# Bench article: attitude control unit with four tilting nozzles

**Who needs it and why**
- University rocket teams must learn how small gas jets turn a launcher, before anything burns.
- They need an inert, hand-set unit that blows cold nitrogen on a test stand. Its gas way should follow that of the later hybrid gas generator.

**What it must do**
- Run on nitrogen at 60 bar. The stand has the regulator and gauge, and supplies up to 30 g/s.
- Give 3 N from each nozzle.
- Show roll both ways, at least 0.08 N m, also with no more than 0.5 N of net push.
- Show sideways push of at least 2.5 N in two directions square to each other, in one of them with no other push or turning moment.
- Each nozzle returns to two opposite settings without measuring, and moves with a finger (20 N at most).
- Fill, fire and purge by hand. With the supply shut, stored gas gives a pulse of at least 0.5 s.
- Hold an inert charge of at least 85 cm³, insulated from the shell as the burning one will be.

**Fit**
- The stand's two split clamps are 60 mm in bore, 40 mm wide and 160 mm between centres. The nozzles must turn about points midway between them.
- Hoses have G 1/4 female unions (ISO 228).
- At most 560 mm long, nothing further than 105 mm from the body's axis, at most 5 kg.

**Safety and handling**
- Water proof test at 1.5 times working pressure or more.
- Gas trapped in a shut, warming unit must not pass 100 bar.
- Survives a 50 N knock on any nozzle or port, and 1.5 N m on any hand control.
- Damp test cell, 5 to 35 °C. Opened often by students.

**Business**
- 5 units a year.
- Aim: €6,000 each for parts, machining and assembly, with no money for tooling.

The designer's answer:

**Where the gas goes**

The stand fixes the middle of the unit: the nozzles turn midway between two 60 mm clamps. I could stack tank and chamber on one side, but they would reach about 385 mm from the nozzles, and the second clamp would need a dead tube. I put the nozzles in a collar with a barrel on each side, the tank left and the chamber right. One barrel and one cap design then serve both ends, which helps the cost. Each barrel shows 135 mm, so a clamp centred 80 mm from the middle sits wholly on it.

The gas must cross the collar to reach the charge. An outside pipe would lie in the way of nozzles and clamps, so I drill four 3.3 mm holes through the collar, between the nozzle seats. Four feed pipes carry the gas on, and their injectors end 23 mm past the inlet of the primary nozzle. The gas therefore meets the charge's face before it turns back to the exhaust chamber.

The injectors meter the flow. Four 0.8 mm holes have 2.0 mm², which pass about 26 g/s at 61 bar absolute, inside the stand's 30 g/s. The four nozzle throats, 2.5 mm each, have 19.6 mm², so about 5.8 bar absolute stands ahead of them. A 3 mm exit (area ratio 1.44) brings that down to the air's pressure. 6.5 g/s at some 490 m/s is 3.2 N before losses, so about 3 N. The primary throat is 6 mm, 28 mm², so the small nozzles stay in control.

**Two kinds of nozzle**

A nozzle canted in a turning swivel is the simplest: mostly lathe work and a bought bush. But it always throws its gas to one side, so with four of them the second pair adds a push or a turning moment of its own to every sideways push. A nozzle in a ball can stand upright and cancel its partner. Four balls would need four split seats with dowels and ramped caps, and their roll arm is 17 mm against the swivel's 26 mm. The clean push needs one pair of balls; cost keeps the other pair on swivels.

The swivels sit on the sides, canted 38°, and swing 90° each way. The pair gives 2 × 3 N × sin 38° × 26 mm = 96 N mm of roll, or 3.7 N sideways. The balls sit above and below, and tilt 40° each way. I would like their slots straight across the body, but the trunnion seats are 25.4 mm long and the collar's waist is 24 mm. With the slot at 48° to the body, the seats take 20 mm of it. The pair then gives 2 × 3 N × sin 40° × sin 48° = 2.9 N sideways.

Every thrust line crosses its own hinge axis, so the jet doesn't turn the nozzle, and friction can hold the setting. A wave washer presses the swivel's flange on a PTFE washer; a greased O-ring, squeezed by an eighth, holds the ball. A pin in a notch stops the swivel, and ramps in the ball's cap stop the slot nozzle. I estimate 0.07 N m at a swivel, about 10 N from a finger 7 mm off the axis.

**A shell that students open**

Aluminium barrels would save nearly 1 kg that the mass limit doesn't ask for, and their threads would wear sooner. I take 304 stainless, bored to 52.5 mm: 6 MPa × 52.5 / (2 × 3.75) = 42 MPa. Threads carry the ends, with a 55 mm locating diameter and an O-ring at each joint. The end load is 6 MPa on 55 mm, or 14 kN. The cap's end plate is 6 mm thick; as a clamped plate it sees 0.75 × 6 × 27.5² / 6² = 95 MPa. The 2.5 mm skirt clamps it only partly; with its edge free to tilt it would see 1.24 × 6 × 27.5² / 6² = 156 MPa. A cap loosened under pressure breaks its O-ring seal while its thread still holds.

The thinnest place under pressure is the barrel's lip inside the cap, 1.2 mm. The plain hoop formula gives 131 MPa there, but only some 3.5 mm of it lies between the thread and the O-ring, beyond which the pressure balances.

**The long needle**

The tank's outlet is at the collar, and its knob must be at the far end. If the needle's thread sat out there too, the shell would pull the needle off its seat. Under pressure the barrel stretches by about 0.006 mm and the cap's plate bows by at least 0.01 mm; a 6 mm needle 198 mm long has 28 kN/mm, so at least 450 N of the closing force would go. 0.5 N m on the M6 thread gives only about 470 N, and the gas lifts with 127 N. So thread and seat both lie in the bronze bulkhead, and the far end merely slides and turns in a sealed bore. The needle opens 1.5 turns until its shoulder meets the bonnet, which also keeps it from blowing out.

With both tank valves shut, a warming tank has no way out. A bought 90 bar burst plug in the bulkhead vents through the injectors and nozzles, so no separate vent is needed.

**The charge**

The dummy rod is polypropylene, 43.8 × 65 mm, or 98 cm³. A phenolic sleeve and spacer keep it off the barrel and the cap. Its front rim can't rest on the steel chamber, which would lead heat to the shell, so a phenolic ring lies between them. The ring is 4 mm thick, and its 38 mm bore leaves the injectors' jets free. A 100 N wave spring takes up the stack. Two flats on the sleeve let purge gas from the right valve past to the chamber.

**Making five a year**

With no tooling money, castings are out. Everything made is turned or milled from bar and tube. Balls, which turn in steel seats, and bulkhead and bonnet, in which the steel needle turns, are bronze; the large stainless threads get anti-seize paste. The needle is tempered 420. Side nozzles are furnace-brazed into their swivels, side pipes silver-brazed to their stems. Fill and purge valves are bought, rated 200 bar, with G 1/4 male ends for the hoses. Their spindles lie square to the side pipes, which keeps the knobs within the radius limit. There are no motors or cables.

**Assembly and service**

Brazing comes first. Then bushes, seals, pins, springs and swivels go into the collar, followed by balls, their caps and the two gates, which keep the swivels in. The primary nozzle, injector plate, feed pipes and injectors enter from the right, the bulkhead from the left. Barrels follow, then chamber, sleeve, ring, rod, spacer and spring, then caps and stems. The needle passes through the left stem before its bonnet and knob, and the valves come last. The charge comes out by the right cap alone.

**Check against the brief**

- 60 bar: met by the sums above, at most 156 MPa against 304's yield of 190 MPa. Proof at 100 bar, with a blank in place of the burst plug: to be tested. The cap's skirt bends behind its O-ring groove, an estimated 150 MPa at 60 bar and 250 MPa at 100 bar, where its end plate sees up to 260 MPa, so the skin of both may yield a little in the proof test. How far must be worked out before release; skirt and plate may have to be thicker. I measure skirt, plate and lip afterwards.
- Trapped gas: met, 90 bar, if the plug is ordered to burst within 10 % of that. The plug doesn't guard against a failed regulator; the stand needs its own relief valve.
- Flow 26 g/s: met by calculation, to be tested. Thrust 3 N: not shown, as 3.2 N leaves only 6 % for losses; if the test falls short, the injectors' holes must grow.
- Roll: met, 0.096 N m with the slot nozzles upright. Net push is nil on paper, and 2 × 3 N × sin 4.7° = 0.49 N if both slot nozzles lean by 4.7°; to be tested. They may need an upright mark. With the slot nozzles on their stops, roll rises to 0.14 N m but leaves 2.6 N along the body.
- Sideways push: met, 3.7 N and, square to it, 2.9 N. The 3.7 N stands alone only with the slot nozzles upright; they have no stop there and are set by eye, so what is left over is to be tested. The weaker direction can't be had alone, because the side pair has no neutral setting and the slanted slots add a turning moment of 0.04 N m.
- Two settings: met by stops. Finger force: to be tested.
- Fill, fire and purge by hand: met, with a knob for each.
- Pulse: 0.29 litre holds 20 g, or 0.8 s at the full rate, with falling thrust; to be tested.
- Charge: volume met, 98 cm³. Insulation is met for the inert rod: round it, behind it and at its front rim, where the ring's 4 mm is more than the sleeve's (51.6 − 44) / 2 = 3.8 mm, or 2.3 mm at its flats. How thick ring and sleeve have to be for the burning charge is still open, and must be worked out from that charge's heat; a thicker ring shortens the spacer's inner end by as much, a thicker sleeve may need a thinner rod.
- Clamps and ports: met. The 60 mm barrels are bare from 14.5 to 149.3 mm, and the clamps take 60 to 100 mm; the valves end in G 1/4 male.
- Size: met, 502 mm with the feed open, and 94 mm from the axis.
- Mass: I allowed 3.6 kg without rod and sleeve; the pieces add up to about 4.1 kg complete. Met, to be weighed.
- 50 N knock: met at the side pipe, the weakest port part, with 86 MPa, and at the slot nozzle's thread, 8 mm from its tip, with about 31 MPa. The side nozzles' journals see about 27 MPa; these steels bear 190 MPa. Hoses still need their own support, and fittings a second spanner.
- 1.5 N m on controls: the needle's open stop presses the bonnet with up to about 300 MPa, near bronze's yield, and hard closing (3 × 470 N) may mark the bronze seat. Still open: the stop needs a wider shoulder and the seat a harder insert, or the knob must slip first. To be tested. The bought valves' maker must confirm their spindles.
- Damp: stainless, bronze and plastics serve it. From 5 to 35 °C a shut tank rises only to 61 × 308 / 278 = 68 bar absolute. The usual bush has a back of tin-plated steel. I dry the unit after proof, but that wouldn't help such a bush in the cell's damp air, so I order it with a bronze back, in the same size. Wear of threads and seals from frequent opening: to be tested.
- Cost: not costed; quotes must be in before release. Bar stock, shared barrels and caps, bought valves and hand setting serve it.

One more limit: the purge valve bypasses the injectors. Fully open, with 60 bar in the hose, its 5.5 mm² alone would put about 61 × 5.5 / 19.6 = 17 bar absolute ahead of the nozzles for a moment, until the flow fell back to the stand's 30 g/s. Their seats would bear it, but a student who opened the valve fully would get jets at about three times their normal pressure. So the purge side's adapter has a 1.6 mm hole, where the fill side's has 4 mm: π/4 × 1.6² = 2.0 mm², the same as the four injectors, which keeps purging to about 26 g/s and 5.8 bar absolute. The nozzles then push as hard as in firing, so purging should still be done with the valve barely open.

design.py (build123d, millimetres) builds the pieces and their assembly, and ends with product, the parts list, where each made piece names the folder of its shop programs. Its other words: bodies: what moves as one, the first standing still; joins: how the copies of a body hold; joints: a tree, each at 0 in the pose drawn; holds_by: the pair that keeps a setting, or hand, or load; stops: copies that meet at the end of a range; order: each copy with the way it comes from, and how far; show: about six seconds of the product at work; stands: false if it is held, hung or bolted down; mounted: what a wall, door or bench holds; yearly: how many are made in a year; spec: the ratings, loads, sizes and flows of such a product. Part 1 of 2:

FILE: design.py
"""Attitude control unit with four tilting nozzles: the inert, hand-set bench article.

Gas way: fill valve, feed stem, tank (left barrel), feed needle, distributor, four feed pipes and injectors,
combustion chamber, primary nozzle, exhaust chamber in the collar, four nozzles. The right valve purges the chamber.
It runs on cold nitrogen at 60 bar from a test stand, which has the regulator and the gauge; a burst plug in the bulkhead guards the shut tank.
The nozzles are set with the feed shut. Open, it passes 26 g/s: 5.8 bar absolute ahead of the nozzles, and 3 N from each.
"""
import math
from collections import namedtuple

from build123d import *


Thread = namedtuple("Thread", "d pitch angle", defaults=[60])
Groove = namedtuple("Groove", "d z width")  # diameter of its floor, lower flank, width
Cord = namedtuple("Cord", "bore cord")  # an O-ring
Washer = namedtuple("Washer", "inside outside t")
Wave = namedtuple("Wave", "inside outside t high")

# Fits and edges
FIT = 0.05  # small running and locating fits, off the shaft
SLIP = 0.1  # large pilots, split seats and brazing gaps
DOWEL_PLAY = 0.03  # in the piece that slips over a dowel
GAP = 0.2  # between faces that must not bear
SETTLING = 0.5  # under a head, for its copper ring to settle
BEDDING = 1  # under a knob, for its needle to bed in
EDGE, SMALL_EDGE, LEAD_IN = 0.3, 0.2, 0.6
SEAL_LEAD_L, SEAL_LEAD_D = 1.8, 1.3  # 20 degree lead-in for a 2 mm O-ring: length and change of diameter, ISO 3601-2
SMALL_LEAD_L, SMALL_LEAD_D = 1.1, 0.8  # the same for a 1.5 mm O-ring
REAMING, REAM_ROOM = 0.2, 0.6  # a reamed hole is drilled so much smaller and deeper
HSS_POINT = 118

# Threads
COLLAR_THREAD = Thread(54, 1.5)
CAP_THREAD = Thread(58, 1.5)
BULKHEAD_THREAD = Thread(42, 1)
STEM_THREAD = Thread(18, 1.5)
PORT_THREAD = Thread(13.157, 1.337, 55)  # G 1/4, ISO 228, Whitworth form
BONNET_THREAD = Thread(12, 1)
NEEDLE_THREAD = Thread(6, 1)
BURST_THREAD = Thread(8, 1)
SPINDLE_THREAD = Thread(5, 0.5)
SLOT_NOZZLE_THREAD = Thread(6, 0.5)
FEED_THREAD = Thread(5, 0.5)  # feed pipes and injectors
M3, M4 = Thread(3, 0.5), Thread(4, 0.7)
COARSE_RUN_OUT, RUN_OUT, FINE_RUN_OUT = 3, 2, 1.5  # widths of reliefs and undercuts

# Seals, springs, screws and pins
COLLAR_SEAL, CAP_SEAL, BULKHEAD_SEAL = Cord(51, 2), Cord(55, 2), Cord(42, 2)
STRETCH = 1  # of the collar's and the bulkhead's O-rings on their grooves
SWIVEL_SEAL, BALL_SEAL, SPINDLE_SEAL = Cord(8, 1.5), Cord(12, 1.5), Cord(3.5, 1.5)
WIDE_GROOVE, NARROW_GROOVE = 2.65, 2  # for cords of 2 and 1.5
STEM_RING, PORT_RING = Washer(18.2, 22, 1.5), Washer(14.2, 18, 1.5)  # DIN 7603
BONNET_RING, BURST_RING = Washer(12.2, 15.5, 1.5), Washer(8.2, 11.5, 1)  # DIN 7603
RING_NECK = 0.8  # centres a copper ring over the thread's relief
SWIVEL_SPRING, ROD_SPRING = Wave(10, 12.6, 0.2, 0.8), Wave(43.5, 51.6, 0.6, 2.4)  # 1.2 and 4.8 high when free
SCREW_L, M3_CLEAR, M3_TAPPED = 8, 3.4, 5.2
CAP_HEAD_D, CAP_HEAD_H, CSK_D, CSK_H = 5.5, 3, 6.72, 1.86  # ISO 4762 and ISO 10642, M3
PIN_D, DOWEL_D, PIN_L = 3, 2, 8  # stop pins and dowels

# Barrels and caps
BARREL_D, BARREL_SEEN = 60, 135
BARREL_BORE, SEAL_D = 52.5, 55  # both bored
CAP_D, CAP_L, BOSS_D, BOSS_L = 63, 25, 26, 5.5
CAP_DEPTH, CAP_THREAD_L, CAP_SEAL_Z = 19, 10, 14.5  # from the cap's mouth
SPIGOT_L, LAND_L, LAND_SEAL_Z = 18.5, 6.5, 2  # the collar's spigots, from its rims

# Collar
COLLAR_L, WAIST_L = 29, 24
CORE_Y, CORE_Z = 22, 17  # half sizes of the waist under the gates
HOLLOW_D, FLOOR_X = 46, 16  # hollow of the spigots
EXHAUST_D, EXHAUST_X = 13, 8  # exhaust chamber
PRIMARY_D = 20  # seat of the primary nozzle
FEED_OFFSET, FEED_HOLE, FEED_TAPPED = 10.5, 3.3, 7  # four drillings between the nozzles

# Gates
GATE_Y, EAR_Y, EAR_W, EAR_R = 26, 28, 2, 1.5
GATE_Z, GATE_T = 27, 3
SLOT_L, SLOT_W, SLOT_ANGLE = 24, 6.3, 48
GATE_SCREW_X, GATE_SCREW_Z = 5, 14

# All four nozzles: an area ratio of 1.44 lets 5.8 bar absolute down to the air's pressure
NOZZLE_BORE, THROAT_D, THROAT_L, EXIT_D, BELL_L = 3.5, 2.5, 1, 3, 1.5

# Side nozzles: each swings about a radial axis
CANT, NOZZLE_D, NOZZLE_OUT = 38, 12, 14.5
SWING = 90  # each way: on its stops a nozzle has no push along the body
NOZZLE_IN, INLET_D, INLET_L = 5.5, 10, 4.5
HEAD_D, FLANGE_D, FLANGE_T, THRUST_T = 19, 22, 2.7, 1
JOURNAL_D, JOURNAL_END_Y, SWIVEL_BORE, SWIVEL_BORE_Z = 8, 6.5, 5, -4.5
BUSH_D, BUSH_L, BUSH_JOINT = 10, 8, 0.2  # wrapped bush with a PTFE lining, ISO 3547
GLAND_D, GLAND_L = 10.5, 2.3  # the O-ring's seat, outboard of the bush
PIN_R, PIN_IN, NOTCH_R, NOTCH_H, NOTCH_CORNER = 9.5, 5.5, 7.5, 2, 1.3  # stop pin and its notch

# Slot nozzles: each tilts along its slot
TILT = 40  # each way
SLOT_NOZZLE_D, SLOT_NOZZLE_OUT = 6, 14
SLOT_NOZZLE_IN, SLOT_NOSE_D, SLOT_NOSE_L = -1.5, 5.2, 1.2
BALL_D, BALL_FLAT, BALL_BORE, TRUNNION_D, TRUNNION_END = 14, 6, 4, 5, 10.5
BALL_SEAT_DEPTH = 4.15  # squeezes the greased O-ring by an eighth, so that a fingertip tilts the nozzle
BALL_ROOM, TRUNNION_ROOT = 15.4, 1  # the room clears the trunnions' fillets
BALL_SCREW_Y, COUNTERBORE_D, COUNTERBORE_H = 15, 6, 3.2
DOWEL_X, DOWEL_Y, DOWEL_IN = 9, 17, 4  # two dowels keep the halves of the trunnion seats in line

# Bulkhead
BULKHEAD_LAND_Z, BULKHEAD_SEAL_Z, BULKHEAD_T = 8, 9.7, 14
DISTRIBUTOR_D, DISTRIBUTOR_L = 36, 7
GUIDE_D, GUIDE_L, GUIDE_AF, GUIDE_FLATS, GUIDE_PORT_Z, GUIDE_TAPPED = 14, 15, 12, 6, 2.5, 10.5
BURST_Y, BURST_IN, BURST_HEAD, BURST_BORE, BURST_AF, BURST_SOCKET = 13.5, 7, 4, 3, 5, 3  # burst plug

# Gas generator
PRIMARY_THROAT, PRIMARY_INLET, PRIMARY_EXIT, PRIMARY_NOSE, PRIMARY_BELL_L, PRIMARY_THROAT_L = 6, 14, 10, 16, 6.5, 1.5
PLATE_T, PLATE_HOLE = 3, 5.5
FEED_AF, FEED_PIPE_L, FEED_PIPE_IN, FEED_HEX_L, FEED_BORE = 8, 20, 5.5, 6, 2.5
INJECTOR_IN, INJECTOR_HEAD, ORIFICE_D, ORIFICE_L = 7, 4, 0.8, 1.5
CHAMBER_D, CHAMBER_BORE, CHAMBER_L, CHAMBER_PILOT, PURGE_HOLE = 47.5, 42, 22, 3, 4
CHAMBER_LAND_D, CHAMBER_LAND_L, CHAMBER_SPAN, CHAMBER_WAIST = 52.2, 3, 16, 45  # two lands centre it in the barrel
SLEEVE_D, SLEEVE_BORE, SLEEVE_L, SLEEVE_AF = 51.6, 44, 105, 48.6  # its two flats pass the purge gas
SLEEVE_LEAD_IN = 1  # finds the chamber's pilot at the bottom of the barrel
ROD_L = 65  # inert
ROD_RING_BORE, ROD_RING_T = 38, 4  # keeps the rod's front rim off the steel chamber
SPACER_D, SPACER_BORE, SPACER_FLOOR = 49, 38, 4

# Stems
FEED_STEM_D, FEED_STEM_L, PURGE_STEM_D, PURGE_STEM_L = 25, 46.5, 26, 61
STEM_AF, STEM_HEX_L, FEED_HEX_TURN, PURGE_HEX_TURN = 22, 8, 30, 0
STEM_IN = 13
FEED_KNOB_L, KNOB_EDGE, PLUG_L = 19, 2, 10
PLUG_AF, PLUG_SOCKET, KNOB_RECESS = 8, 6, 21.5
KNURL_PITCH, KNURL_DEPTH = 0.8, 0.3  # straight knurl on the feed knob, DIN 82 RAA

# Side pipes and valves, outward from the stem's axis
PIPE_D, PIPE_Z = 8, 12.5
PIPE_BORE, PIPE_FOOT, PIPE_IN, ADAPTER_WEB = 4, 6.3, 5.5, 1
PURGE_ORIFICE = 1.6  # in the purge adapter's web: passes as much as the four injectors
ADAPTER_AF, ADAPTER_L, ADAPTER_HEX_L = 18, 15.5, 7
VALVE_OUT, VALVE_AF, VALVE_L, PORT_L, PORT_BORE = 70, 22, 21, 13, 6.5
PORT_IN = 10
FILL_LEAN, PURGE_LEAN, PURGE_TURN = 22, 8, 20

# Needle valves, up the spindle from the body's centre
SEAT_D, SEAT_Z, VALVE_CHAMBER_D, VALVE_CHAMBER_L = 3, 1, 9, 3
OUTLET_X, INLET_X, UNDER_SEAT_D, UNDER_SEAT_X, UNDER_SEAT_Z = 3.5, 6.5, 2.8, 1.7, -1.8  # where the port bores end
BONNET_AF, VALVE_BONNET_D, STEM_END_Z = 18, 13.5, 12.5
SPOT_Z, SPOT_D, BONNET_FOOT, BONNET_TAPPED = 9.8, 16.5, 2.5, 9  # the ports in the stems' ends
SPINDLE_D, TIP_D, TIP_ANGLE, SPINDLE_SEAL_Z, PISTON_TOP, LIFT = 6, 1.5, 30, 6, 11, 1.5
NEEDLE_NOSE_D, NEEDLE_NOSE_L, NEEDLE_THREAD_L, PISTON_FOOT = 4, 6, 12, 1
NEEDLE_NECK_D, NECK_EDGE = 4.5, 0.05  # the step from neck to piston is the feed's open stop
SHANK_D, SHANK_L, SHANK_FLAT, SHANK_FLAT_L, SET_SCREW_Z, SET_SCREW_PAST = 4, 7, 1.5, 5.8, 25.5, 0.4
KNOB_AF, KNOB_Z, KNOB_TOP = 22, 21.5, 41
KNOB_TURNS, BONNET_TURN = (85, 120, 180), 30  # fill, purge, feed; the bonnets' hexagons

# Places that follow
AXIS_Z = CAP_D / 2
RIM_X = COLLAR_L / 2
SPIGOT_X = RIM_X + SPIGOT_L
CAP_X = RIM_X + BARREL_SEEN
BARREL_L = BARREL_SEEN + CAP_DEPTH
STEM_X = CAP_X + CAP_L + BOSS_L + STEM_RING.t
FLANGE_Y = CORE_Y - THRUST_T - FLANGE_T
POCKET_Y = FLANGE_Y - SWIVEL_SPRING.high
GLAND_Y = POCKET_Y - GLAND_L
BUSH_Y = GLAND_Y - BUSH_L
BALL_CAP_T = GATE_Z - GATE_T - CORE_Z
SLEEVE_X = SPIGOT_X + CHAMBER_L
SPACER_T = RIM_X + BARREL_L - ROD_SPRING.high - SLEEVE_X - SLEEVE_L
SPACER_IN = SLEEVE_L - CHAMBER_PILOT - ROD_RING_T - ROD_L
ADAPTER_OUT = VALVE_OUT - VALVE_L / 2 - PORT_RING.t - ADAPTER_L
PIPE_L = ADAPTER_OUT + PIPE_IN - PIPE_FOOT
BONNET_SEAT = SPOT_Z + BONNET_RING.t
HEAD_FOOT = STEM_END_Z + SETTLING
BONNET_TOP = KNOB_Z - BEDDING
BACK_SEAT = PISTON_TOP + LIFT
SPINDLE_TOP = KNOB_Z + SHANK_L
NEEDLE_SEAT_Z = STEM_END_Z - (STEM_X + FEED_STEM_L - FLOOR_X - BULKHEAD_T)
FEED_SPOTS = [(a * FEED_OFFSET, b * FEED_OFFSET) for a, b in ((1, 1), (-1, 1), (-1, -1), (1, -1))]
GATE_SCREWS = [(a * GATE_SCREW_X, b * GATE_SCREW_Z) for b in (1, -1) for a in (1, -1)]
DOWELS = [(a * DOWEL_X, a * DOWEL_Y) for a in (1, -1)]


def sin(angle):
    return math.sin(math.radians(angle))


def cos(angle):
    return math.cos(math.radians(angle))


def tan(angle):
    return math.tan(math.radians(angle))


def core(thread):
    """The tap drill of a thread."""
    return round(thread.d - thread.pitch, 1)


def half_section(outside, inside=None, plane=Plane.XZ):
    """Half the section of a turned piece. Corners are (diameter, z) or (diameter, z, chamfer), in rising order."""
    corners = outside + (inside or [(0, outside[0][1]), (0, outside[-1][1])])[::-1]
    with BuildSketch(plane) as section:
        Polygon(*[(d / 2, z) for d, z, *_ in corners], align=None)
        for d, z, *edge in corners:
            if edge:
                chamfer(section.vertices().sort_by_distance((d / 2, z, 0))[0], edge[0])
    return section.sketch


def groove_section(groove, mouth, plane=Plane.XZ):
    """Half the section of a groove, from its floor to the diameter mouth."""
    with BuildSketch(plane) as section:
        with Locations(((groove.d + mouth) / 4, groove.z + groove.width / 2)):
            Rectangle(abs(groove.d - mouth) / 2, groove.width)
    return section.sketch


def hexagon(af, plane=Plane.XY, turn=0):
    with BuildSketch(plane) as section:
        RegularPolygon(af / 2, 6, major_radius=False, rotation=turn)
    return section.sketch


def hex_band(af, z0, z1):
    """Corners that chamfer a hexagon at 30 degrees at both ends."""
    face, over = af - 2 * SMALL_EDGE, af / cos(30) + 2 * SMALL_EDGE
    rise = (over - face) / 2 * tan(30)
    return [(face, z0), (over, z0 + rise), (over, z1 - rise), (face, z1)]


def tip(thread, z):
    """The chamfered corner at which a male thread starts."""
    return thread.d, z, round(thread.pitch * 2 / 3, 1)


def relief(thread, z, width):
    """The run-out groove of a male thread."""
    return Groove(thread.d - 1.5 * thread.pitch, z, width)


def tapped_hole(thread, depth):
    """A blind tapped hole, drilled three pitches deeper than its thread."""
    Hole(thread.d / 2, depth)
    Hole(core(thread) / 2, depth + 3 * thread.pitch)


ALONG_X = Plane(origin=(0, 0, 0), x_dir=(0, 1, 0), z_dir=(0, 0, -1))  # section plane of what is turned about x

# ---------------------------------------------------------------- pressure shell

BARREL_NOSE_Z = BARREL_SEEN + CAP_THREAD_L + 1
BARREL_OUTSIDE = [(BARREL_D, 0, EDGE), (BARREL_D, BARREL_SEEN - GAP, EDGE), (CAP_THREAD.d, BARREL_SEEN - GAP),
                  tip(CAP_THREAD, BARREL_NOSE_Z), (SEAL_D - SLIP, BARREL_NOSE_Z), (SEAL_D - SLIP, BARREL_L - SEAL_LEAD_L),
                  (SEAL_D - SLIP - SEAL_LEAD_D, BARREL_L)]
BARREL_INSIDE = [(SEAL_D + SEAL_LEAD_D, 0), (SEAL_D, SEAL_LEAD_L), (SEAL_D, LAND_L + 1), (COLLAR_THREAD.d, LAND_L + 1.5),
                 (COLLAR_THREAD.d, SPIGOT_L + 1), (BARREL_BORE, SPIGOT_L + 1), (BARREL_BORE, BARREL_L)]
BARREL_RELIEF = relief(CAP_THREAD, BARREL_SEEN - GAP, COARSE_RUN_OUT)
BARREL_UNDERCUT = Groove(COLLAR_THREAD.d + EDGE, SPIGOT_L, COARSE_RUN_OUT)


def make_barrel():
    with BuildPart() as barrel:
        revolve(half_section(BARREL_OUTSIDE, BARREL_INSIDE), Axis.Z)
        revolve(groove_section(BARREL_RELIEF, BARREL_D), Axis.Z, mode=Mode.SUBTRACT)
        revolve(groove_section(BARREL_UNDERCUT, BARREL_BORE - 1), Axis.Z, mode=Mode.SUBTRACT)
    return barrel.part


CAP_UNDERCUT = Groove(CAP_THREAD.d + EDGE, CAP_THREAD_L, COARSE_RUN_OUT)
CAP_GROOVE = Groove(SEAL_D + 1.5 * CAP_SEAL.cord, CAP_SEAL_Z, WIDE_GROOVE)
CAP_LAND_Z = CAP_UNDERCUT.z + CAP_UNDERCUT.width
CAP_OUTSIDE = [(CAP_D, 0, EDGE), (CAP_D, CAP_L, LEAD_IN), (BOSS_D, CAP_L), (BOSS_D, CAP_L + BOSS_L, EDGE)]
CAP_INSIDE = [(CAP_THREAD.d, 0, SMALL_EDGE), (CAP_THREAD.d, CAP_LAND_Z), (SEAL_D, CAP_LAND_Z, EDGE), (SEAL_D, CAP_DEPTH),
              (STEM_THREAD.d, CAP_DEPTH), (STEM_THREAD.d, CAP_L + BOSS_L, SMALL_EDGE)]


def make_cap():
    with BuildPart() as cap:
        revolve(half_section(CAP_OUTSIDE, CAP_INSIDE), Axis.Z)
        for groove in (CAP_UNDERCUT, CAP_GROOVE):
            revolve(groove_section(groove, BARREL_BORE), Axis.Z, mode=Mode.SUBTRACT)
    return cap.part


COLLAR_END = [(BARREL_D, RIM_X, EDGE), (SEAL_D - SLIP, RIM_X), (SEAL_D - SLIP, RIM_X + LAND_L - 0.5),
              (COLLAR_THREAD.d, RIM_X + LAND_L), tip(COLLAR_THREAD, SPIGOT_X)]
COLLAR_OUTSIDE = [(d, -x, *edge) for d, x, *edge in COLLAR_END[::-1]] + COLLAR_END
BULKHEAD_UNDERCUT = Groove(BULKHEAD_THREAD.d + EDGE, -FLOOR_X - RUN_OUT, RUN_OUT)
BULKHEAD_THREAD_X = -FLOOR_X - BULKHEAD_LAND_Z + 0.5
COLLAR_TANK_SIDE = [(HOLLOW_D + SEAL_LEAD_D, -SPIGOT_X), (HOLLOW_D, SEAL_LEAD_L - SPIGOT_X), (HOLLOW_D, BULKHEAD_THREAD_X),
                    (BULKHEAD_THREAD.d, BULKHEAD_THREAD_X, SMALL_EDGE), (BULKHEAD_THREAD.d, -FLOOR_X), (0, -FLOOR_X)]
COLLAR_HOT_SIDE = [(0, -EXHAUST_X), (EXHAUST_D, -EXHAUST_X), (EXHAUST_D, EXHAUST_X), (PRIMARY_D, EXHAUST_X),
                   (PRIMARY_D, FLOOR_X, EDGE), (HOLLOW_D, FLOOR_X), (HOLLOW_D, SPIGOT_X, EDGE)]
COLLAR_GROOVES = [Groove(COLLAR_SEAL.bore + STRETCH, RIM_X + LAND_SEAL_Z, WIDE_GROOVE), relief(COLLAR_THREAD, RIM_X + LAND_L, COARSE_RUN_OUT)]
COLLAR_GROOVES += [Groove(d, -x - width, width) for d, x, width in COLLAR_GROOVES]
POCKET_D = FLANGE_D + 2 * GAP
SEAT_HALF_L = TRUNNION_END - EDGE
BALL_SEAT_D = BALL_SEAL.bore + 2 * BALL_SEAL.cord


def trunnion_seat():
    """Half the section of the seat in which a ball's two trunnions lie; it runs along y."""
    with BuildSketch() as seat:
        SlotCenterToCenter(2 * SEAT_HALF_L, TRUNNION_D, rotation=90)
        split(bisect_by=Plane.YZ)
    return seat.sketch


def make_collar():
    with BuildPart() as collar:
        revolve(half_section(COLLAR_OUTSIDE, COLLAR_TANK_SIDE + COLLAR_HOT_SIDE, ALONG_X), Axis.X)
        for groove in COLLAR_GROOVES:
            revolve(groove_section(groove, BARREL_D, ALONG_X), Axis.X, mode=Mode.SUBTRACT)
        revolve(groove_section(BULKHEAD_UNDERCUT, DISTRIBUTOR_D, ALONG_X), Axis.X, mode=Mode.SUBTRACT)
        with BuildSketch(Plane.YZ):  # the waist that the gates straddle
            Circle(BARREL_D)
            Rectangle(2 * CORE_Y, 2 * CORE_Z, mode=Mode.SUBTRACT)
        extrude(amount=WAIST_L / 2, both=True, mode=Mode.SUBTRACT)
        with Locations(Plane.YZ.offset(FLOOR_X)), Locations(*FEED_SPOTS):
            Hole(FEED_HOLE / 2, 2 * FLOOR_X)
            tapped_hole(FEED_THREAD, FEED_TAPPED)
        for turn in (-90, 90):  # swivel seats
            side = Plane(Rot(turn, 0, 0))
            with Locations(side.offset(CORE_Y)):
                Hole(POCKET_D / 2, CORE_Y - POCKET_Y)
                Hole(BUSH_D / 2, CORE_Y - BUSH_Y)
                Hole(JOURNAL_D / 2 + GAP, CORE_Y)
                with Locations(*GATE_SCREWS):
                    tapped_hole(M3, M3_TAPPED)
            with Locations(side.offset(GLAND_Y)):
                CounterSinkHole(BUSH_D / 2, BUSH_D / 2 + SMALL_EDGE, EDGE, 90)
            with Locations(side.offset(POCKET_Y)):
                CounterSinkHole(GLAND_D / 2, GLAND_D / 2 + SMALL_EDGE, GLAND_L, 90)
                with Locations((PIN_R, 0)):
                    Hole(PIN_D / 2, PIN_IN)
                    Hole((PIN_D - REAMING) / 2, PIN_IN + REAM_ROOM)
        for turn in (0, 180):  # ball seats
            top = Plane(Rot(turn, 0, 0)).offset(CORE_Z)
            with Locations(top):
                Hole(BALL_SEAT_D / 2, BALL_SEAT_DEPTH)
                Hole(BALL_SEAL.bore / 2, CORE_Z)
                with Locations((0, BALL_SCREW_Y), (0, -BALL_SCREW_Y)):
                    tapped_hole(M3, M3_TAPPED)
                with Locations(*DOWELS):
                    CounterSinkHole(DOWEL_D / 2, DOWEL_D / 2 + EDGE, DOWEL_IN, 90)
                    Hole((DOWEL_D - REAMING) / 2, DOWEL_IN + REAM_ROOM)
            seat = Plane(top.location * Rot(0, 0, SLOT_ANGLE))
            revolve(seat * trunnion_seat(), Axis(seat.origin, seat.y_dir), mode=Mode.SUBTRACT)
    return collar.part


# ---------------------------------------------------------------- nozzles

GATE_W = WAIST_L - SLIP
GATE_INSIDE_Y = CORE_Y + FIT
GATE_FOOT = SLIP  # the two gates stay apart
RECESS_W = WAIST_L - 2 * EAR_W


def make_gate():
    """A saddle over the waist. Two of them cover the collar and keep both swivels in."""
    with BuildPart() as gate:
        with BuildSketch(Plane.XY.offset(GATE_FOOT)):
            Rectangle(GATE_W, 2 * EAR_Y)
            with Locations((0, GATE_Y + EAR_W), (0, -GATE_Y - EAR_W)):
                RectangleRounded(RECESS_W, 2 * EAR_W, EAR_R, mode=Mode.SUBTRACT)
            SlotOverall(SLOT_L, SLOT_W, rotation=SLOT_ANGLE, mode=Mode.SUBTRACT)
        extrude(amount=GATE_Z - GATE_FOOT)
        Box(WAIST_L, 2 * GATE_INSIDE_Y, 2 * (GATE_Z - GATE_T), mode=Mode.SUBTRACT)
        chamfer([e for e in gate.edges().filter_by(Axis.X).group_by(Axis.Z)[0] if abs(e.center().Y) < CORE_Y + 1], LEAD_IN)
        with BuildSketch(Plane.XZ):
            Circle(HEAD_D / 2 + GAP)
        extrude(amount=EAR_Y, both=True, mode=Mode.SUBTRACT)
        for turn in (-90, 90):
            with Locations(*[Location((x, -sin(turn) * GATE_Y, GATE_SCREW_Z), (turn, 0, 0)) for x in (GATE_SCREW_X, -GATE_SCREW_X)]):
                CounterSinkHole(M3_CLEAR / 2, CSK_D / 2, GATE_Y - CORE_Y, 90)
    return gate.part


FLANGE_TOP, FLANGE_FOOT, JOURNAL_END = FLANGE_Y + FLANGE_T - GATE_Y, FLANGE_Y - GATE_Y, JOURNAL_END_Y - GATE_Y
JOURNAL = JOURNAL_D - FIT
STEP_D, STEP_Z = SWIVEL_SPRING.inside - SLIP, GLAND_Y + NARROW_GROOVE - GATE_Y  # centres the wave washer and backs the O-ring
SWIVEL_OUTSIDE = [(JOURNAL - SMALL_LEAD_D, JOURNAL_END), (JOURNAL, JOURNAL_END + SMALL_LEAD_L), (JOURNAL, STEP_Z), (STEP_D, STEP_Z), (STEP_D, FLANGE_FOOT),
                  (FLANGE_D, FLANGE_FOOT, SMALL_EDGE), (FLANGE_D, FLANGE_TOP, SMALL_EDGE), (HEAD_D, FLANGE_TOP), (HEAD_D, 0, SMALL_EDGE)]
SWIVEL_INSIDE = [(SWIVEL_BORE, JOURNAL_END, EDGE), (SWIVEL_BORE, SWIVEL_BORE_Z), (0, SWIVEL_BORE_Z), (0, 0)]


def make_swivel():
    with BuildPart() as swivel:
        revolve(half_section(SWIVEL_OUTSIDE, SWIVEL_INSIDE), Axis.Z)
        with BuildSketch(Plane.XY.offset(FLANGE_FOOT)) as notch:  # its flanks meet the stop pin
            apex = -PIN_D / 2 / sin(SWING)
            x, y = apex + FLANGE_D * cos(SWING), FLANGE_D * sin(SWING)
            Polygon((apex, 0), (x, -y), (FLANGE_D, -y), (FLANGE_D, y), (x, y), align=None)
            Circle(NOTCH_R, mode=Mode.SUBTRACT)
            fillet(notch.vertices().sort_by_distance((0, 0, 0))[:3].filter_by(lambda v: abs(v.Y) > 1), NOTCH_CORNER)
        extrude(amount=NOTCH_H, mode=Mode.SUBTRACT)
        with Locations(Rot(0, -CANT, 0)):
            Hole((NOZZLE_D + SLIP) / 2, NOZZLE_IN)
    return swivel.part


def nozzle_inside(mouth):
    """From the end of the bore, through the throat, to the mouth."""
    throat = mouth - BELL_L - THROAT_L
    return [(NOZZLE_BORE, throat - (NOZZLE_BORE - THROAT_D) / 2 / tan(HSS_POINT / 2)), (THROAT_D, throat), (THROAT_D, mouth - BELL_L), (EXIT_D, mouth)]


SIDE_NOZZLE_OUTSIDE = [(NOZZLE_D, -NOZZLE_IN, EDGE), (NOZZLE_D, NOZZLE_OUT, SMALL_EDGE)]
SIDE_NOZZLE_INSIDE = [(INLET_D, -NOZZLE_IN), (NOZZLE_BORE, INLET_L - NOZZLE_IN), *nozzle_inside(NOZZLE_OUT)]


def make_side_nozzle():
    with BuildPart() as nozzle:
        revolve(half_section(SIDE_NOZZLE_OUTSIDE, SIDE_NOZZLE_INSIDE), Axis.Z)
    return nozzle.part


THRUST_OUTSIDE = [(FLANGE_D + GAP, 0), (FLANGE_D + GAP, THRUST_T, SMALL_EDGE)]
THRUST_INSIDE = [(HEAD_D + GAP, 0), (HEAD_D + GAP, THRUST_T)]


def make_thrust_washer():
    with BuildPart() as washer:
        revolve(half_section(THRUST_OUTSIDE, THRUST_INSIDE), Axis.Z)
    return washer.part


TRUNNION = TRUNNION_D - SLIP
TRUNNION_OUTSIDE = [(TRUNNION, -TRUNNION_END, EDGE), (TRUNNION, TRUNNION_END, EDGE)]
BALL_TAPPED = BALL_FLAT - SLOT_NOZZLE_IN - SLOT_NOSE_L + GAP


def make_nozzle_ball():
    """Trunnions along z, gas way along x."""
    with BuildPart() as ball:
        Sphere(BALL_D / 2, rotation=(0, 0, 90))
        revolve(half_section(TRUNNION_OUTSIDE), Axis.Z)
        fillet(ball.edges().filter_by(GeomType.CIRCLE).filter_by(lambda e: abs(e.radius - TRUNNION / 2) < 0.01 and abs(e.center().Z) < BALL_D / 2), TRUNNION_ROOT)
        split(bisect_by=Plane.YZ.offset(BALL_FLAT), keep=Keep.BOTTOM)
        with Locations(Plane.YZ.offset(BALL_FLAT)):
            Hole(SLOT_NOZZLE_THREAD.d / 2, BALL_TAPPED)
            Hole(core(SLOT_NOZZLE_THREAD) / 2, BALL_FLAT - SLOT_NOZZLE_IN)
            Hole(BALL_BORE / 2, BALL_D)
    return ball.part


SLOT_NOZZLE_OUTSIDE = [(SLOT_NOSE_D, SLOT_NOZZLE_IN), (SLOT_NOSE_D, SLOT_NOZZLE_IN + SLOT_NOSE_L),
                       (SLOT_NOZZLE_D, SLOT_NOZZLE_IN + SLOT_NOSE_L + 0.4), (SLOT_NOZZLE_D, SLOT_NOZZLE_OUT, EDGE)]
SLOT_NOZZLE_INSIDE = [(NOZZLE_BORE, SLOT_NOZZLE_IN, SMALL_EDGE), *nozzle_inside(SLOT_NOZZLE_OUT)]


def make_slot_nozzle():
    with BuildPart() as nozzle:
        revolve(half_section(SLOT_NOZZLE_OUTSIDE, SLOT_NOZZLE_INSIDE), Axis.Z)
    return nozzle.part


BALL_CAP_X, BALL_CAP_Y = WAIST_L / 2 - GAP, CORE_Y - GAP  # half sizes: only its dowels locate it


def make_ball_cap():
    """Upper half of the trunnion seats. Its two ramps are the nozzle's stops."""
    with BuildPart() as cap:
        Box(2 * BALL_CAP_X, 2 * BALL_CAP_Y, BALL_CAP_T, align=(Align.CENTER, Align.CENTER, Align.MIN))
        Hole(BALL_ROOM / 2, BALL_CAP_T)
        seat = Plane(Rot(0, 0, SLOT_ANGLE))
        revolve(seat * trunnion_seat(), Axis(seat.origin, seat.y_dir), mode=Mode.SUBTRACT)
        for tilt in (-TILT, TILT):
            with BuildSketch(Plane(seat.location * Rot(0, tilt, 0))):
                SlotOverall(SLOT_W, SLOT_NOZZLE_D, rotation=90)
                with Locations((-math.copysign(SLOT_NOZZLE_D / 2, tilt), 0)):
                    Rectangle(SLOT_NOZZLE_D, SLOT_W)
            extrude(amount=SLOT_NOZZLE_OUT, mode=Mode.SUBTRACT)
        with Locations((0, BALL_SCREW_Y, BALL_CAP_T), (0, -BALL_SCREW_Y, BALL_CAP_T)):
            CounterBoreHole(M3_CLEAR / 2, COUNTERBORE_D / 2, COUNTERBORE_H, BALL_CAP_T)
        with Locations(*[Location((x, y, 0), (180, 0, 0)) for x, y in DOWELS]):
            CounterSinkHole((DOWEL_D + DOWEL_PLAY) / 2, DOWEL_D / 2 + EDGE, BALL_CAP_T, 90)
    return cap.part


# ---------------------------------------------------------------- tank outlet and gas generator

GUIDE_TOP = BULKHEAD_T + GUIDE_L
GUIDE_THREAD_Z = GUIDE_TOP - GUIDE_TAPPED
BULKHEAD_OUTSIDE = [tip(BULKHEAD_THREAD, 0), (BULKHEAD_THREAD.d, BULKHEAD_LAND_Z), (HOLLOW_D - SLIP, BULKHEAD_LAND_Z, LEAD_IN),
                    (HOLLOW_D - SLIP, BULKHEAD_T, EDGE), (GUIDE_D, BULKHEAD_T), (GUIDE_D, GUIDE_TOP, EDGE)]
BULKHEAD_INSIDE = [(DISTRIBUTOR_D, 0, EDGE), (DISTRIBUTOR_D, DISTRIBUTOR_L), (SEAT_D, DISTRIBUTOR_L), (SEAT_D, BULKHEAD_T),
                   (core(NEEDLE_THREAD), BULKHEAD_T), (core(NEEDLE_THREAD), GUIDE_THREAD_Z), (NEEDLE_THREAD.d, GUIDE_THREAD_Z), (NEEDLE_THREAD.d, GUIDE_TOP, 1)]
BULKHEAD_GROOVE = Groove(BULKHEAD_SEAL.bore + STRETCH, BULKHEAD_SEAL_Z, WIDE_GROOVE)
BULKHEAD_RELIEF = relief(BULKHEAD_THREAD, BULKHEAD_LAND_Z - RUN_OUT, RUN_OUT)


def make_bulkhead():
    """Closes the tank. It has both the feed needle's thread and its seat, so that the shell's stretch can't part them.

    Its recess spreads the gas to the four drillings; the burst plug vents that way too.
    """
    with BuildPart() as bulkhead:
        revolve(half_section(BULKHEAD_OUTSIDE, BULKHEAD_INSIDE), Axis.Z)
        for groove in (BULKHEAD_GROOVE, BULKHEAD_RELIEF):
            revolve(groove_section(groove, HOLLOW_D), Axis.Z, mode=Mode.SUBTRACT)
        with BuildSketch(Plane.XY.offset(GUIDE_TOP)):
            Rectangle(2 * GUIDE_D, 2 * GUIDE_D)
            Rectangle(2 * GUIDE_D, GUIDE_AF, mode=Mode.SUBTRACT)
        extrude(amount=-GUIDE_FLATS, mode=Mode.SUBTRACT)
        with Locations(Location((0, 0, BULKHEAD_T + GUIDE_PORT_Z), (0, 90, 0))):
            Hole(SEAT_D / 2, GUIDE_D)
        with Locations((0, BURST_Y, BULKHEAD_T)):
            Hole(BURST_THREAD.d / 2, BULKHEAD_T - DISTRIBUTOR_L)
    return bulkhead.part


PRIMARY_SHOULDER = FLOOR_X - EXHAUST_X
PRIMARY_L = PRIMARY_SHOULDER + PLATE_T + 1
PRIMARY_OUTSIDE = [(PRIMARY_D - FIT, 0, LEAD_IN), (PRIMARY_D - FIT, PRIMARY_SHOULDER, SMALL_EDGE),
                   (PRIMARY_NOSE - SLIP, PRIMARY_SHOULDER), (PRIMARY_NOSE - SLIP, PRIMARY_L, EDGE)]
PRIMARY_INSIDE = [(PRIMARY_EXIT, 0), (PRIMARY_THROAT, PRIMARY_BELL_L), (PRIMARY_THROAT, PRIMARY_BELL_L + PRIMARY_THROAT_L), (PRIMARY_INLET, PRIMARY_L)]


def make_primary_nozzle():
    with BuildPart() as nozzle:
        revolve(half_section(PRIMARY_OUTSIDE, PRIMARY_INSIDE), Axis.Z)
    return nozzle.part


PLATE_OUTSIDE = [(HOLLOW_D - SLIP, 0, LEAD_IN), (HOLLOW_D - SLIP, PLATE_T, EDGE)]
PLATE_INSIDE = [(PRIMARY_NOSE, 0, EDGE), (PRIMARY_NOSE, PLATE_T, SMALL_EDGE)]


def make_injector_plate():
    with BuildPart() as plate:
        revolve(half_section(PLATE_OUTSIDE, PLATE_INSIDE), Axis.Z)
        with Locations(*FEED_SPOTS):
            Hole(PLATE_HOLE / 2, PLATE_T)
    return plate.part


FEED_PIPE_FOOT = -PLATE_T - FEED_PIPE_IN
FEED_PIPE_TAPPED = INJECTOR_IN + 1
FEED_PIPE_OUTSIDE = [tip(FEED_THREAD, FEED_PIPE_FOOT), (FEED_THREAD.d, 0), (FEED_AF - 2 * SMALL_EDGE, 0, SMALL_EDGE),
                     *hex_band(FEED_AF, FEED_PIPE_L - FEED_HEX_L, FEED_PIPE_L)]
FEED_PIPE_RELIEF = relief(FEED_THREAD, -FINE_RUN_OUT, FINE_RUN_OUT)


def make_feed_pipe():
    """Carries the gas up the chamber toward the rod, and clamps the injector plate."""
    with BuildPart() as pipe:
        revolve(half_section(FEED_PIPE_OUTSIDE), Axis.Z)
        extrude(hexagon(FEED_AF), FEED_PIPE_L, both=True, mode=Mode.INTERSECT)
        revolve(groove_section(FEED_PIPE_RELIEF, FEED_AF), Axis.Z, mode=Mode.SUBTRACT)
        with Locations((0, 0, FEED_PIPE_L)):
            Hole(FEED_BORE / 2, FEED_PIPE_L - FEED_PIPE_FOOT)
            tapped_hole(FEED_THREAD, FEED_PIPE_TAPPED)
    return pipe.part


INJECTOR_OUTSIDE = [tip(FEED_THREAD, -INJECTOR_IN), (FEED_THREAD.d, 0), *hex_band(FEED_AF, 0, INJECTOR_HEAD)]
INJECTOR_BORE_Z = INJECTOR_HEAD - ORIFICE_L
INJECTOR_INSIDE = [(FEED_BORE, -INJECTOR_IN), (FEED_BORE, INJECTOR_BORE_Z - (FEED_BORE - ORIFICE_D) / 2 / tan(HSS_POINT / 2)),
                   (ORIFICE_D, INJECTOR_BORE_Z), (ORIFICE_D, INJECTOR_HEAD)]


def make_injector():
    with BuildPart() as injector:
        revolve(half_section(INJECTOR_OUTSIDE, INJECTOR_INSIDE), Axis.Z)
        extrude(hexagon(FEED_AF), INJECTOR_IN, both=True, mode=Mode.INTERSECT)
        revolve(groove_section(FEED_PIPE_RELIEF, FEED_AF), Axis.Z, mode=Mode.SUBTRACT)
    return injector.part


CHAMBER_OUTSIDE = [(HOLLOW_D - SLIP, -CHAMBER_PILOT, LEAD_IN), (HOLLOW_D - SLIP, 0), (CHAMBER_LAND_D, 0, LEAD_IN), (CHAMBER_LAND_D, CHAMBER_SPAN, LEAD_IN),
                   (CHAMBER_D, CHAMBER_SPAN), (CHAMBER_D, CHAMBER_L), (SLEEVE_BORE - SLIP, CHAMBER_L), (SLEEVE_BORE - SLIP, CHAMBER_L + CHAMBER_PILOT, SMALL_EDGE)]
CHAMBER_INSIDE = [(CHAMBER_BORE, -CHAMBER_PILOT, SMALL_EDGE), (CHAMBER_BORE, CHAMBER_L + CHAMBER_PILOT)]
CHAMBER_GROOVE = Groove(CHAMBER_WAIST, CHAMBER_LAND_L, CHAMBER_SPAN - 2 * CHAMBER_LAND_L)
PURGE_Z = (CHAMBER_SPAN + CHAMBER_L) / 2


def make_combustion_chamber():
    """Its far end is the shoulder for the rod's ring; two holes behind its lands let the purge gas in."""
    with BuildPart() as chamber:
        revolve(half_section(CHAMBER_OUTSIDE, CHAMBER_INSIDE), Axis.Z)
        revolve(groove_section(CHAMBER_GROOVE, SEAL_D), Axis.Z, mode=Mode.SUBTRACT)
        with Locations(Location((0, 0, PURGE_Z), (0, 90, 0))):
            Hole(PURGE_HOLE / 2, CHAMBER_D)
    return chamber.part


SLEEVE_OUTSIDE = [(SLEEVE_D, 0, LEAD_IN), (SLEEVE_D, SLEEVE_L, LEAD_IN)]
SLEEVE_INSIDE = [(SLEEVE_BORE, 0, SLEEVE_LEAD_IN), (SLEEVE_BORE, SLEEVE_L, SLEEVE_LEAD_IN)]


def make_rod_sleeve():
    with BuildPart() as sleeve:
        revolve(half_section(SLEEVE_OUTSIDE, SLEEVE_INSIDE), Axis.Z)
        with BuildSketch():
            Rectangle(SLEEVE_AF, 2 * SLEEVE_D)
        extrude(amount=SLEEVE_L, mode=Mode.INTERSECT)
    return sleeve.part


ROD_RING_OUTSIDE = [(SLEEVE_BORE - GAP, 0, SMALL_EDGE), (SLEEVE_BORE - GAP, ROD_RING_T, SMALL_EDGE)]
ROD_RING_INSIDE = [(ROD_RING_BORE, 0), (ROD_RING_BORE, ROD_RING_T)]


def make_rod_ring():
    """Insulates the rod's front rim from the combustion chamber."""
    with BuildPart() as ring:
        revolve(half_section(ROD_RING_OUTSIDE, ROD_RING_INSIDE), Axis.Z)
    return ring.part


ROD_OUTSIDE = [(SLEEVE_BORE - GAP, 0, EDGE), (SLEEVE_BORE - GAP, ROD_L, EDGE)]


def make_dummy_rod():
    with BuildPart() as rod:
        revolve(half_section(ROD_OUTSIDE), Axis.Z)
    return rod.part


SPACER_OUTSIDE = [(SLEEVE_BORE - GAP, -SPACER_IN, LEAD_IN), (SLEEVE_BORE - GAP, 0), (SPACER_D, 0, EDGE), (SPACER_D, SPACER_T, EDGE)]
SPACER_INSIDE = [(0, -SPACER_IN), (0, SPACER_FLOOR - SPACER_IN), (SPACER_BORE, SPACER_FLOOR - SPACER_IN), (SPACER_BORE, SPACER_T, EDGE)]


def make_rod_spacer():
    with BuildPart() as spacer:
        revolve(half_section(SPACER_OUTSIDE, SPACER_INSIDE), Axis.Z)
    return spacer.part


# ---------------------------------------------------------------- stems and valves

STEM_RELIEF = relief(STEM_THREAD, -RING_NECK - COARSE_RUN_OUT, COARSE_RUN_OUT)
SPOT_DEPTH = STEM_END_Z - SPOT_Z
STEM_BORE = core(BONNET_THREAD)


def stem_outside(d, length):
    return [tip(STEM_THREAD, -STEM_IN), (STEM_THREAD.d, 0), (d, 0, EDGE), (d, length, EDGE)]


def stem_inside(length):
    tapped = length - SPOT_DEPTH - BONNET_TAPPED
    return [(STEM_BORE, -STEM_IN, EDGE), (STEM_BORE, tapped), (BONNET_THREAD.d, tapped), (BONNET_THREAD.d, length - SPOT_DEPTH),
            (SPOT_D, length - SPOT_DEPTH), (SPOT_D, length, EDGE)]


def stem(d, length, hex_turn):
    """A stem with its spanner hexagon; the side pipe leaves along +x."""
    with BuildPart() as body:
        revolve(half_section(stem_outside(d, length), stem_inside(length)), Axis.Z)
        revolve(groove_section(STEM_RELIEF, d), Axis.Z, mode=Mode.SUBTRACT)
        with BuildSketch(Plane.XY.offset(length)):
            Circle(d)
            RegularPolygon(STEM_AF / 2, 6, major_radius=False, rotation=hex_turn, mode=Mode.SUBTRACT)
        extrude(amount=-STEM_HEX_L, mode=Mode.SUBTRACT)
        with Locations(Location((d / 2, 0, PIPE_Z), (0, 90, 0))):
            CounterBoreHole(PIPE_BORE / 2, (PIPE_D + SLIP) / 2, d / 2 - PIPE_FOOT, d / 2)
    return body.part


def make_feed_stem():
    return stem(FEED_STEM_D, FEED_STEM_L, FEED_HEX_TURN)


def make_purge_stem():
    return stem(PURGE_STEM_D, PURGE_STEM_L, PURGE_HEX_TURN)


PIPE_OUTSIDE = [(PIPE_D, 0, EDGE), (PIPE_D, PIPE_L, EDGE)]
PIPE_INSIDE = [(PIPE_BORE, 0), (PIPE_BORE, PIPE_L)]


def make_side_pipe():
    with BuildPart() as pipe:
        revolve(half_section(PIPE_OUTSIDE, PIPE_INSIDE), Axis.Z)
    return pipe.part


ADAPTER_OUTSIDE = [(ADAPTER_AF - 2 * SMALL_EDGE, 0, LEAD_IN), *hex_band(ADAPTER_AF, ADAPTER_L - ADAPTER_HEX_L, ADAPTER_L)]
ADAPTER_FLOOR = PIPE_IN + ADAPTER_WEB
ADAPTER_UNDERCUT = Groove(PORT_THREAD.d + EDGE, ADAPTER_FLOOR, RUN_OUT)


def adapter_inside(hole):
    return [(PIPE_D + SLIP, 0, SMALL_EDGE), (PIPE_D + SLIP, PIPE_IN), (hole, PIPE_IN), (hole, ADAPTER_FLOOR),
            (PORT_THREAD.d, ADAPTER_FLOOR), (PORT_THREAD.d, ADAPTER_L, SMALL_EDGE)]


def valve_adapter(hole):
    """Joins a valve to its side pipe, through a hole in the web between them."""
    with BuildPart() as body:
        revolve(half_section(ADAPTER_OUTSIDE, adapter_inside(hole)), Axis.Z)
        extrude(hexagon(ADAPTER_AF), ADAPTER_L, mode=Mode.INTERSECT)
        revolve(groove_section(ADAPTER_UNDERCUT, PIPE_D), Axis.Z, mode=Mode.SUBTRACT)
    return body.part


def make_fill_adapter():
    return valve_adapter(PIPE_BORE)


def make_purge_adapter():
    return valve_adapter(PURGE_ORIFICE)


BONNET_SPIGOT = [tip(BONNET_THREAD, BONNET_FOOT), (BONNET_THREAD.d, BONNET_SEAT), (BONNET_RING.outside, BONNET_SEAT, SMALL_EDGE)]
BONNET_OUTSIDE = [*BONNET_SPIGOT, (BONNET_RING.outside, HEAD_FOOT), *hex_band(BONNET_AF, HEAD_FOOT, BONNET_TOP)]
BONNET_INSIDE = [(SPINDLE_D + SMALL_LEAD_D, BONNET_FOOT), (SPINDLE_D, BONNET_FOOT + SMALL_LEAD_L), (SPINDLE_D, BACK_SEAT),
                 (NEEDLE_NECK_D + GAP, BACK_SEAT), (NEEDLE_NECK_D + GAP, BONNET_TOP, SMALL_EDGE)]
BONNET_RELIEF = relief(BONNET_THREAD, BONNET_SEAT - RING_NECK - FINE_RUN_OUT, FINE_RUN_OUT)


def make_bonnet():
    """The feed needle slides and turns in its plain bore: it takes none of the closing force."""
    with BuildPart() as bonnet:
        revolve(half_section(BONNET_OUTSIDE, BONNET_INSIDE), Axis.Z)
        extrude(hexagon(BONNET_AF), BONNET_TOP, mode=Mode.INTERSECT)
        revolve(groove_section(BONNET_RELIEF, BONNET_AF), Axis.Z, mode=Mode.SUBTRACT)
    return bonnet.part


PISTON_D = SPINDLE_D - FIT
SPINDLE_GROOVE = Groove(SPINDLE_SEAL.bore, SPINDLE_SEAL_Z, NARROW_GROOVE)
SHANK = [(SHANK_D - FIT, KNOB_Z), (SHANK_D - FIT, SPINDLE_TOP, EDGE)]


def cone(seat_z, d):
    """A needle's tip, which shuts on the seat at seat_z and widens to d."""
    return [(across, seat_z + (across - SEAT_D) / 2 / tan(TIP_ANGLE)) for across in (TIP_D, d)]


NEEDLE_THREAD_Z = NEEDLE_SEAT_Z + NEEDLE_NOSE_L
NEEDLE_TIP = [*cone(NEEDLE_SEAT_Z, NEEDLE_NOSE_D), (NEEDLE_NOSE_D, NEEDLE_THREAD_Z), tip(NEEDLE_THREAD, NEEDLE_THREAD_Z)]
NEEDLE_HEAD = [(SPINDLE_D, PISTON_FOOT - 1), (PISTON_D, PISTON_FOOT), (PISTON_D, PISTON_TOP, SMALL_EDGE), (NEEDLE_NECK_D, PISTON_TOP),
               (NEEDLE_NECK_D, KNOB_Z, NECK_EDGE), *SHANK]


def make_feed_needle():
    """Reaches through the tank, and screws into the bulkhead just behind its cone."""
    with BuildPart() as needle:
        revolve(half_section(NEEDLE_TIP + NEEDLE_HEAD), Axis.Z)
        revolve(groove_section(SPINDLE_GROOVE, SPINDLE_D), Axis.Z, mode=Mode.SUBTRACT)
        with Locations((0, SHANK_FLAT, SPINDLE_TOP)):  # flat for the set screw
            Box(SHANK_D, SHANK_D, SHANK_FLAT_L, align=(Align.CENTER, Align.MIN, Align.MAX), mode=Mode.SUBTRACT)
    return needle.part


KNOB_REAMED = KNOB_Z + SHANK_L + 0.5
KNOB_DRILL = SHANK_D - REAMING
KNOB_DRILLED = KNOB_REAMED + REAM_ROOM


def knob_hole(top):
    return [(SHANK_D, KNOB_Z, SMALL_EDGE), (SHANK_D, KNOB_REAMED), (KNOB_DRILL, KNOB_REAMED), (KNOB_DRILL, KNOB_DRILLED),
            (0, KNOB_DRILLED + KNOB_DRILL / 2 / tan(HSS_POINT / 2)), (0, top)]


KNOB_OUTSIDE = hex_band(KNOB_AF, KNOB_Z, KNOB_TOP)


def make_valve_knob():
    with BuildPart() as knob:
        revolve(half_section(KNOB_OUTSIDE, knob_hole(KNOB_TOP)), Axis.Z)
        extrude(hexagon(KNOB_AF), KNOB_TOP, mode=Mode.INTERSECT)
        with Locations(Location((0, KNOB_AF / 2, SET_SCREW_Z), (-90, 0, 0))):
            tapped_hole(M4, KNOB_AF / 2 + SET_SCREW_PAST)
    return knob.part


FEED_KNOB_FOOT = STEM_END_Z + BEDDING
FEED_KNOB_TOP = FEED_KNOB_FOOT + FEED_KNOB_L
FEED_KNOB_OUTSIDE = [(FEED_STEM_D, FEED_KNOB_FOOT, LEAD_IN), (FEED_STEM_D, FEED_KNOB_TOP, KNOB_EDGE)]
FEED_KNOB_INSIDE = [(KNOB_RECESS, FEED_KNOB_FOOT, SMALL_EDGE), (KNOB_RECESS, KNOB_Z), *knob_hole(FEED_KNOB_TOP)]


def make_feed_knob():
    """Its skirt covers the bonnet. Its outside is knurled, and drawn plain like a thread."""
    with BuildPart() as knob:
        revolve(half_section(FEED_KNOB_OUTSIDE, FEED_KNOB_INSIDE), Axis.Z)
        with Locations(Location((0, FEED_STEM_D / 2, SET_SCREW_Z), (-90, 0, 0))):
            tapped_hole(M4, FEED_STEM_D / 2 + SET_SCREW_PAST)
    return knob.part


PLUG_TOP = STEM_END_Z + PLUG_L
PLUG_OUTSIDE = [*BONNET_SPIGOT, (BONNET_RING.outside, HEAD_FOOT), (PURGE_STEM_D, HEAD_FOOT, 1), (PURGE_STEM_D, PLUG_TOP, KNOB_EDGE)]
PLUG_DRILLED = PLUG_SOCKET + 1


def make_end_plug():
    """Blanks the port on the purge stem's end."""
    with BuildPart() as plug:
        revolve(half_section(PLUG_OUTSIDE), Axis.Z)
        revolve(groove_section(BONNET_RELIEF, BONNET_AF), Axis.Z, mode=Mode.SUBTRACT)
        extrude(hexagon(PLUG_AF, Plane.XY.offset(PLUG_TOP)), -PLUG_SOCKET, mode=Mode.SUBTRACT)
        with Locations((0, 0, PLUG_TOP)):
            Hole(PLUG_AF / 2 + FIT, PLUG_DRILLED)
    return plug.part

# ---------------------------------------------------------------- bought parts

VALVE_FOOT, VALVE_TIP = -VALVE_L / 2 - PORT_IN, VALVE_L / 2 + PORT_L
VALVE_NECK_D, VALVE_NECK_X = PORT_RING.inside - GAP, -VALVE_L / 2 - RING_NECK
VALVE_OUTSIDE = [tip(PORT_THREAD, VALVE_FOOT), (PORT_THREAD.d, VALVE_NECK_X), (VALVE_NECK_D, VALVE_NECK_X), (VALVE_NECK_D, -VALVE_L / 2),
                 *hex_band(VALVE_AF, -VALVE_L / 2, VALVE_L / 2), (PORT_THREAD.d, VALVE_L / 2), tip(PORT_THREAD, VALVE_TIP)]
VALVE_INSIDE = [(PORT_BORE, VALVE_FOOT, EDGE), (PORT_BORE, -INLET_X), (0, -INLET_X), (0, OUTLET_X), (PORT_BORE, OUTLET_X), (PORT_BORE, VALVE_TIP, EDGE)]
VALVE_RELIEFS = [relief(PORT_THREAD, z, RUN_OUT) for z in (VALVE_NECK_X - RUN_OUT, VALVE_L / 2)]
VALVE_WAY = [(SEAT_D, UNDER_SEAT_Z), (SEAT_D, SEAT_Z), (VALVE_CHAMBER_D, SEAT_Z), (VALVE_CHAMBER_D, SEAT_Z + VALVE_CHAMBER_L), (SPINDLE_D, SEAT_Z + VALVE_CHAMBER_L),
             (SPINDLE_D, BACK_SEAT), (SPINDLE_THREAD.d, BACK_SEAT), (SPINDLE_THREAD.d, BONNET_TOP)]


def make_valve_body():
    """The fixed part of a needle valve, with its bonnet. Ports along x, G 1/4 male to ISO 228; the stem's side lies under the seat."""
    with BuildPart() as body:
        revolve(half_section(VALVE_OUTSIDE, VALVE_INSIDE, ALONG_X), Axis.X)
        extrude(hexagon(VALVE_AF, Plane.YZ), VALVE_TIP, both=True, mode=Mode.INTERSECT)
        for groove in VALVE_RELIEFS:
            revolve(groove_section(groove, VALVE_AF, ALONG_X), Axis.X, mode=Mode.SUBTRACT)
        with BuildPart():
            revolve(half_section([(VALVE_BONNET_D, SPOT_Z), (VALVE_BONNET_D, HEAD_FOOT), *hex_band(BONNET_AF, HEAD_FOOT, BONNET_TOP)]), Axis.Z)
            extrude(hexagon(BONNET_AF, turn=BONNET_TURN), BONNET_TOP, mode=Mode.INTERSECT)
        revolve(half_section(VALVE_WAY), Axis.Z, mode=Mode.SUBTRACT)
        with Locations(Location((-INLET_X, 0, UNDER_SEAT_Z), (0, -90, 0))):
            Hole(UNDER_SEAT_D / 2, INLET_X + UNDER_SEAT_X)
    return body.part


def make_valve_spindle():
    """The moving part of a needle valve; its packing is not drawn."""
    with BuildPart() as spindle:
        revolve(half_section([*cone(SEAT_Z, PISTON_D), (PISTON_D, PISTON_TOP), (SPINDLE_THREAD.d, PISTON_TOP), (SPINDLE_THREAD.d, KNOB_Z, EDGE), *SHANK]), Axis.Z)
        with Locations((0, SHANK_FLAT, SPINDLE_TOP)):  # flat for the set screw
            Box(SHANK_D, SHANK_D, SHANK_FLAT_L, align=(Align.CENTER, Align.MIN, Align.MAX), mode=Mode.SUBTRACT)
    return spindle.part


def make_burst_plug():
    """The tank's gas stands in its socket; the disc lies between that and the bore."""
    with BuildPart() as plug:
        revolve(half_section([tip(BURST_THREAD, -BURST_IN), (BURST_THREAD.d, 0), (BURST_RING.outside, 0), (BURST_RING.outside, BURST_HEAD, EDGE)],
                             [(BURST_BORE, -BURST_IN), (BURST_BORE, 0), (0, 0), (0, BURST_HEAD)]), Axis.Z)
        extrude(hexagon(BURST_AF, Plane.XY.offset(BURST_HEAD)), -BURST_SOCKET, mode=Mode.SUBTRACT)
    return plug.part


def make_swivel_bush():
    with BuildPart() as bush:
        revolve(half_section([(BUSH_D, 0, SMALL_EDGE), (BUSH_D, BUSH_L, SMALL_EDGE)], [(JOURNAL_D, 0, SMALL_EDGE), (JOURNAL_D, BUSH_L, SMALL_EDGE)]), Axis.Z)
        Box(BUSH_D, BUSH_JOINT, BUSH_L, align=(Align.MIN, Align.CENTER, Align.MIN), mode=Mode.SUBTRACT)
    return bush.part


def make_o_ring(size, stretch=0):
    with BuildPart() as ring:
        Torus((size.bore + stretch + size.cord) / 2, size.cord / 2)
    return ring.part


def make_copper_ring(size):
    with BuildPart() as ring:
        with BuildSketch():
            Circle(size.outside / 2)
            Circle(size.inside / 2, mode=Mode.SUBTRACT)
        extrude(amount=size.t)
    return ring.part


def make_wave_washer(size):
    """Three waves, at its working height."""
    wave = (size.high - size.t) / 2
    rims = [Edge.make_spline([(d / 2 * cos(a), d / 2 * sin(a), wave + wave * cos(3 * a)) for a in range(0, 360, 10)], periodic=True)
            for d in (size.inside, size.outside)]
    with BuildPart() as washer:
        extrude(Face.make_surface_from_curves(*rims), amount=size.t, dir=(0, 0, 1))
    return washer.part


def make_cap_screw():
    with BuildPart() as screw:
        revolve(half_section([(M3.d, -SCREW_L, EDGE), (M3.d, 0), (CAP_HEAD_D, 0), (CAP_HEAD_D, CAP_HEAD_H, EDGE)]), Axis.Z)
        extrude(hexagon(2.5, Plane.XY.offset(CAP_HEAD_H)), -1.8, mode=Mode.SUBTRACT)
    return screw.part


def make_gate_screw():
    with BuildPart() as screw:
        revolve(half_section([(M3.d, -SCREW_L, EDGE), (M3.d, -CSK_H), (CSK_D, 0)]), Axis.Z)
        extrude(hexagon(2), -1.3, mode=Mode.SUBTRACT)
    return screw.part


def make_set_screw():
    with BuildPart() as screw:
        revolve(half_section([tip(M4, -SCREW_L), (M4.d, 0)]), Axis.Z)
        extrude(hexagon(2), -3, mode=Mode.SUBTRACT)
    return screw.part


def make_pin(d):
    with BuildPart() as pin:
        revolve(half_section([(d, 0, d / 10), (d, PIN_L, d / 10)]), Axis.Z)
    return pin.part


# ---------------------------------------------------------------- frames

def up(z):
    return Pos(0, 0, z)


def middle(groove):
    return up(groove.z + groove.width / 2)


CENTRE = up(AXIS_Z)
LEFT, RIGHT = CENTRE * Rot(0, -90, 0), CENTRE * Rot(0, 90, 0)  # z runs out along the body
ENDS = [LEFT, RIGHT]
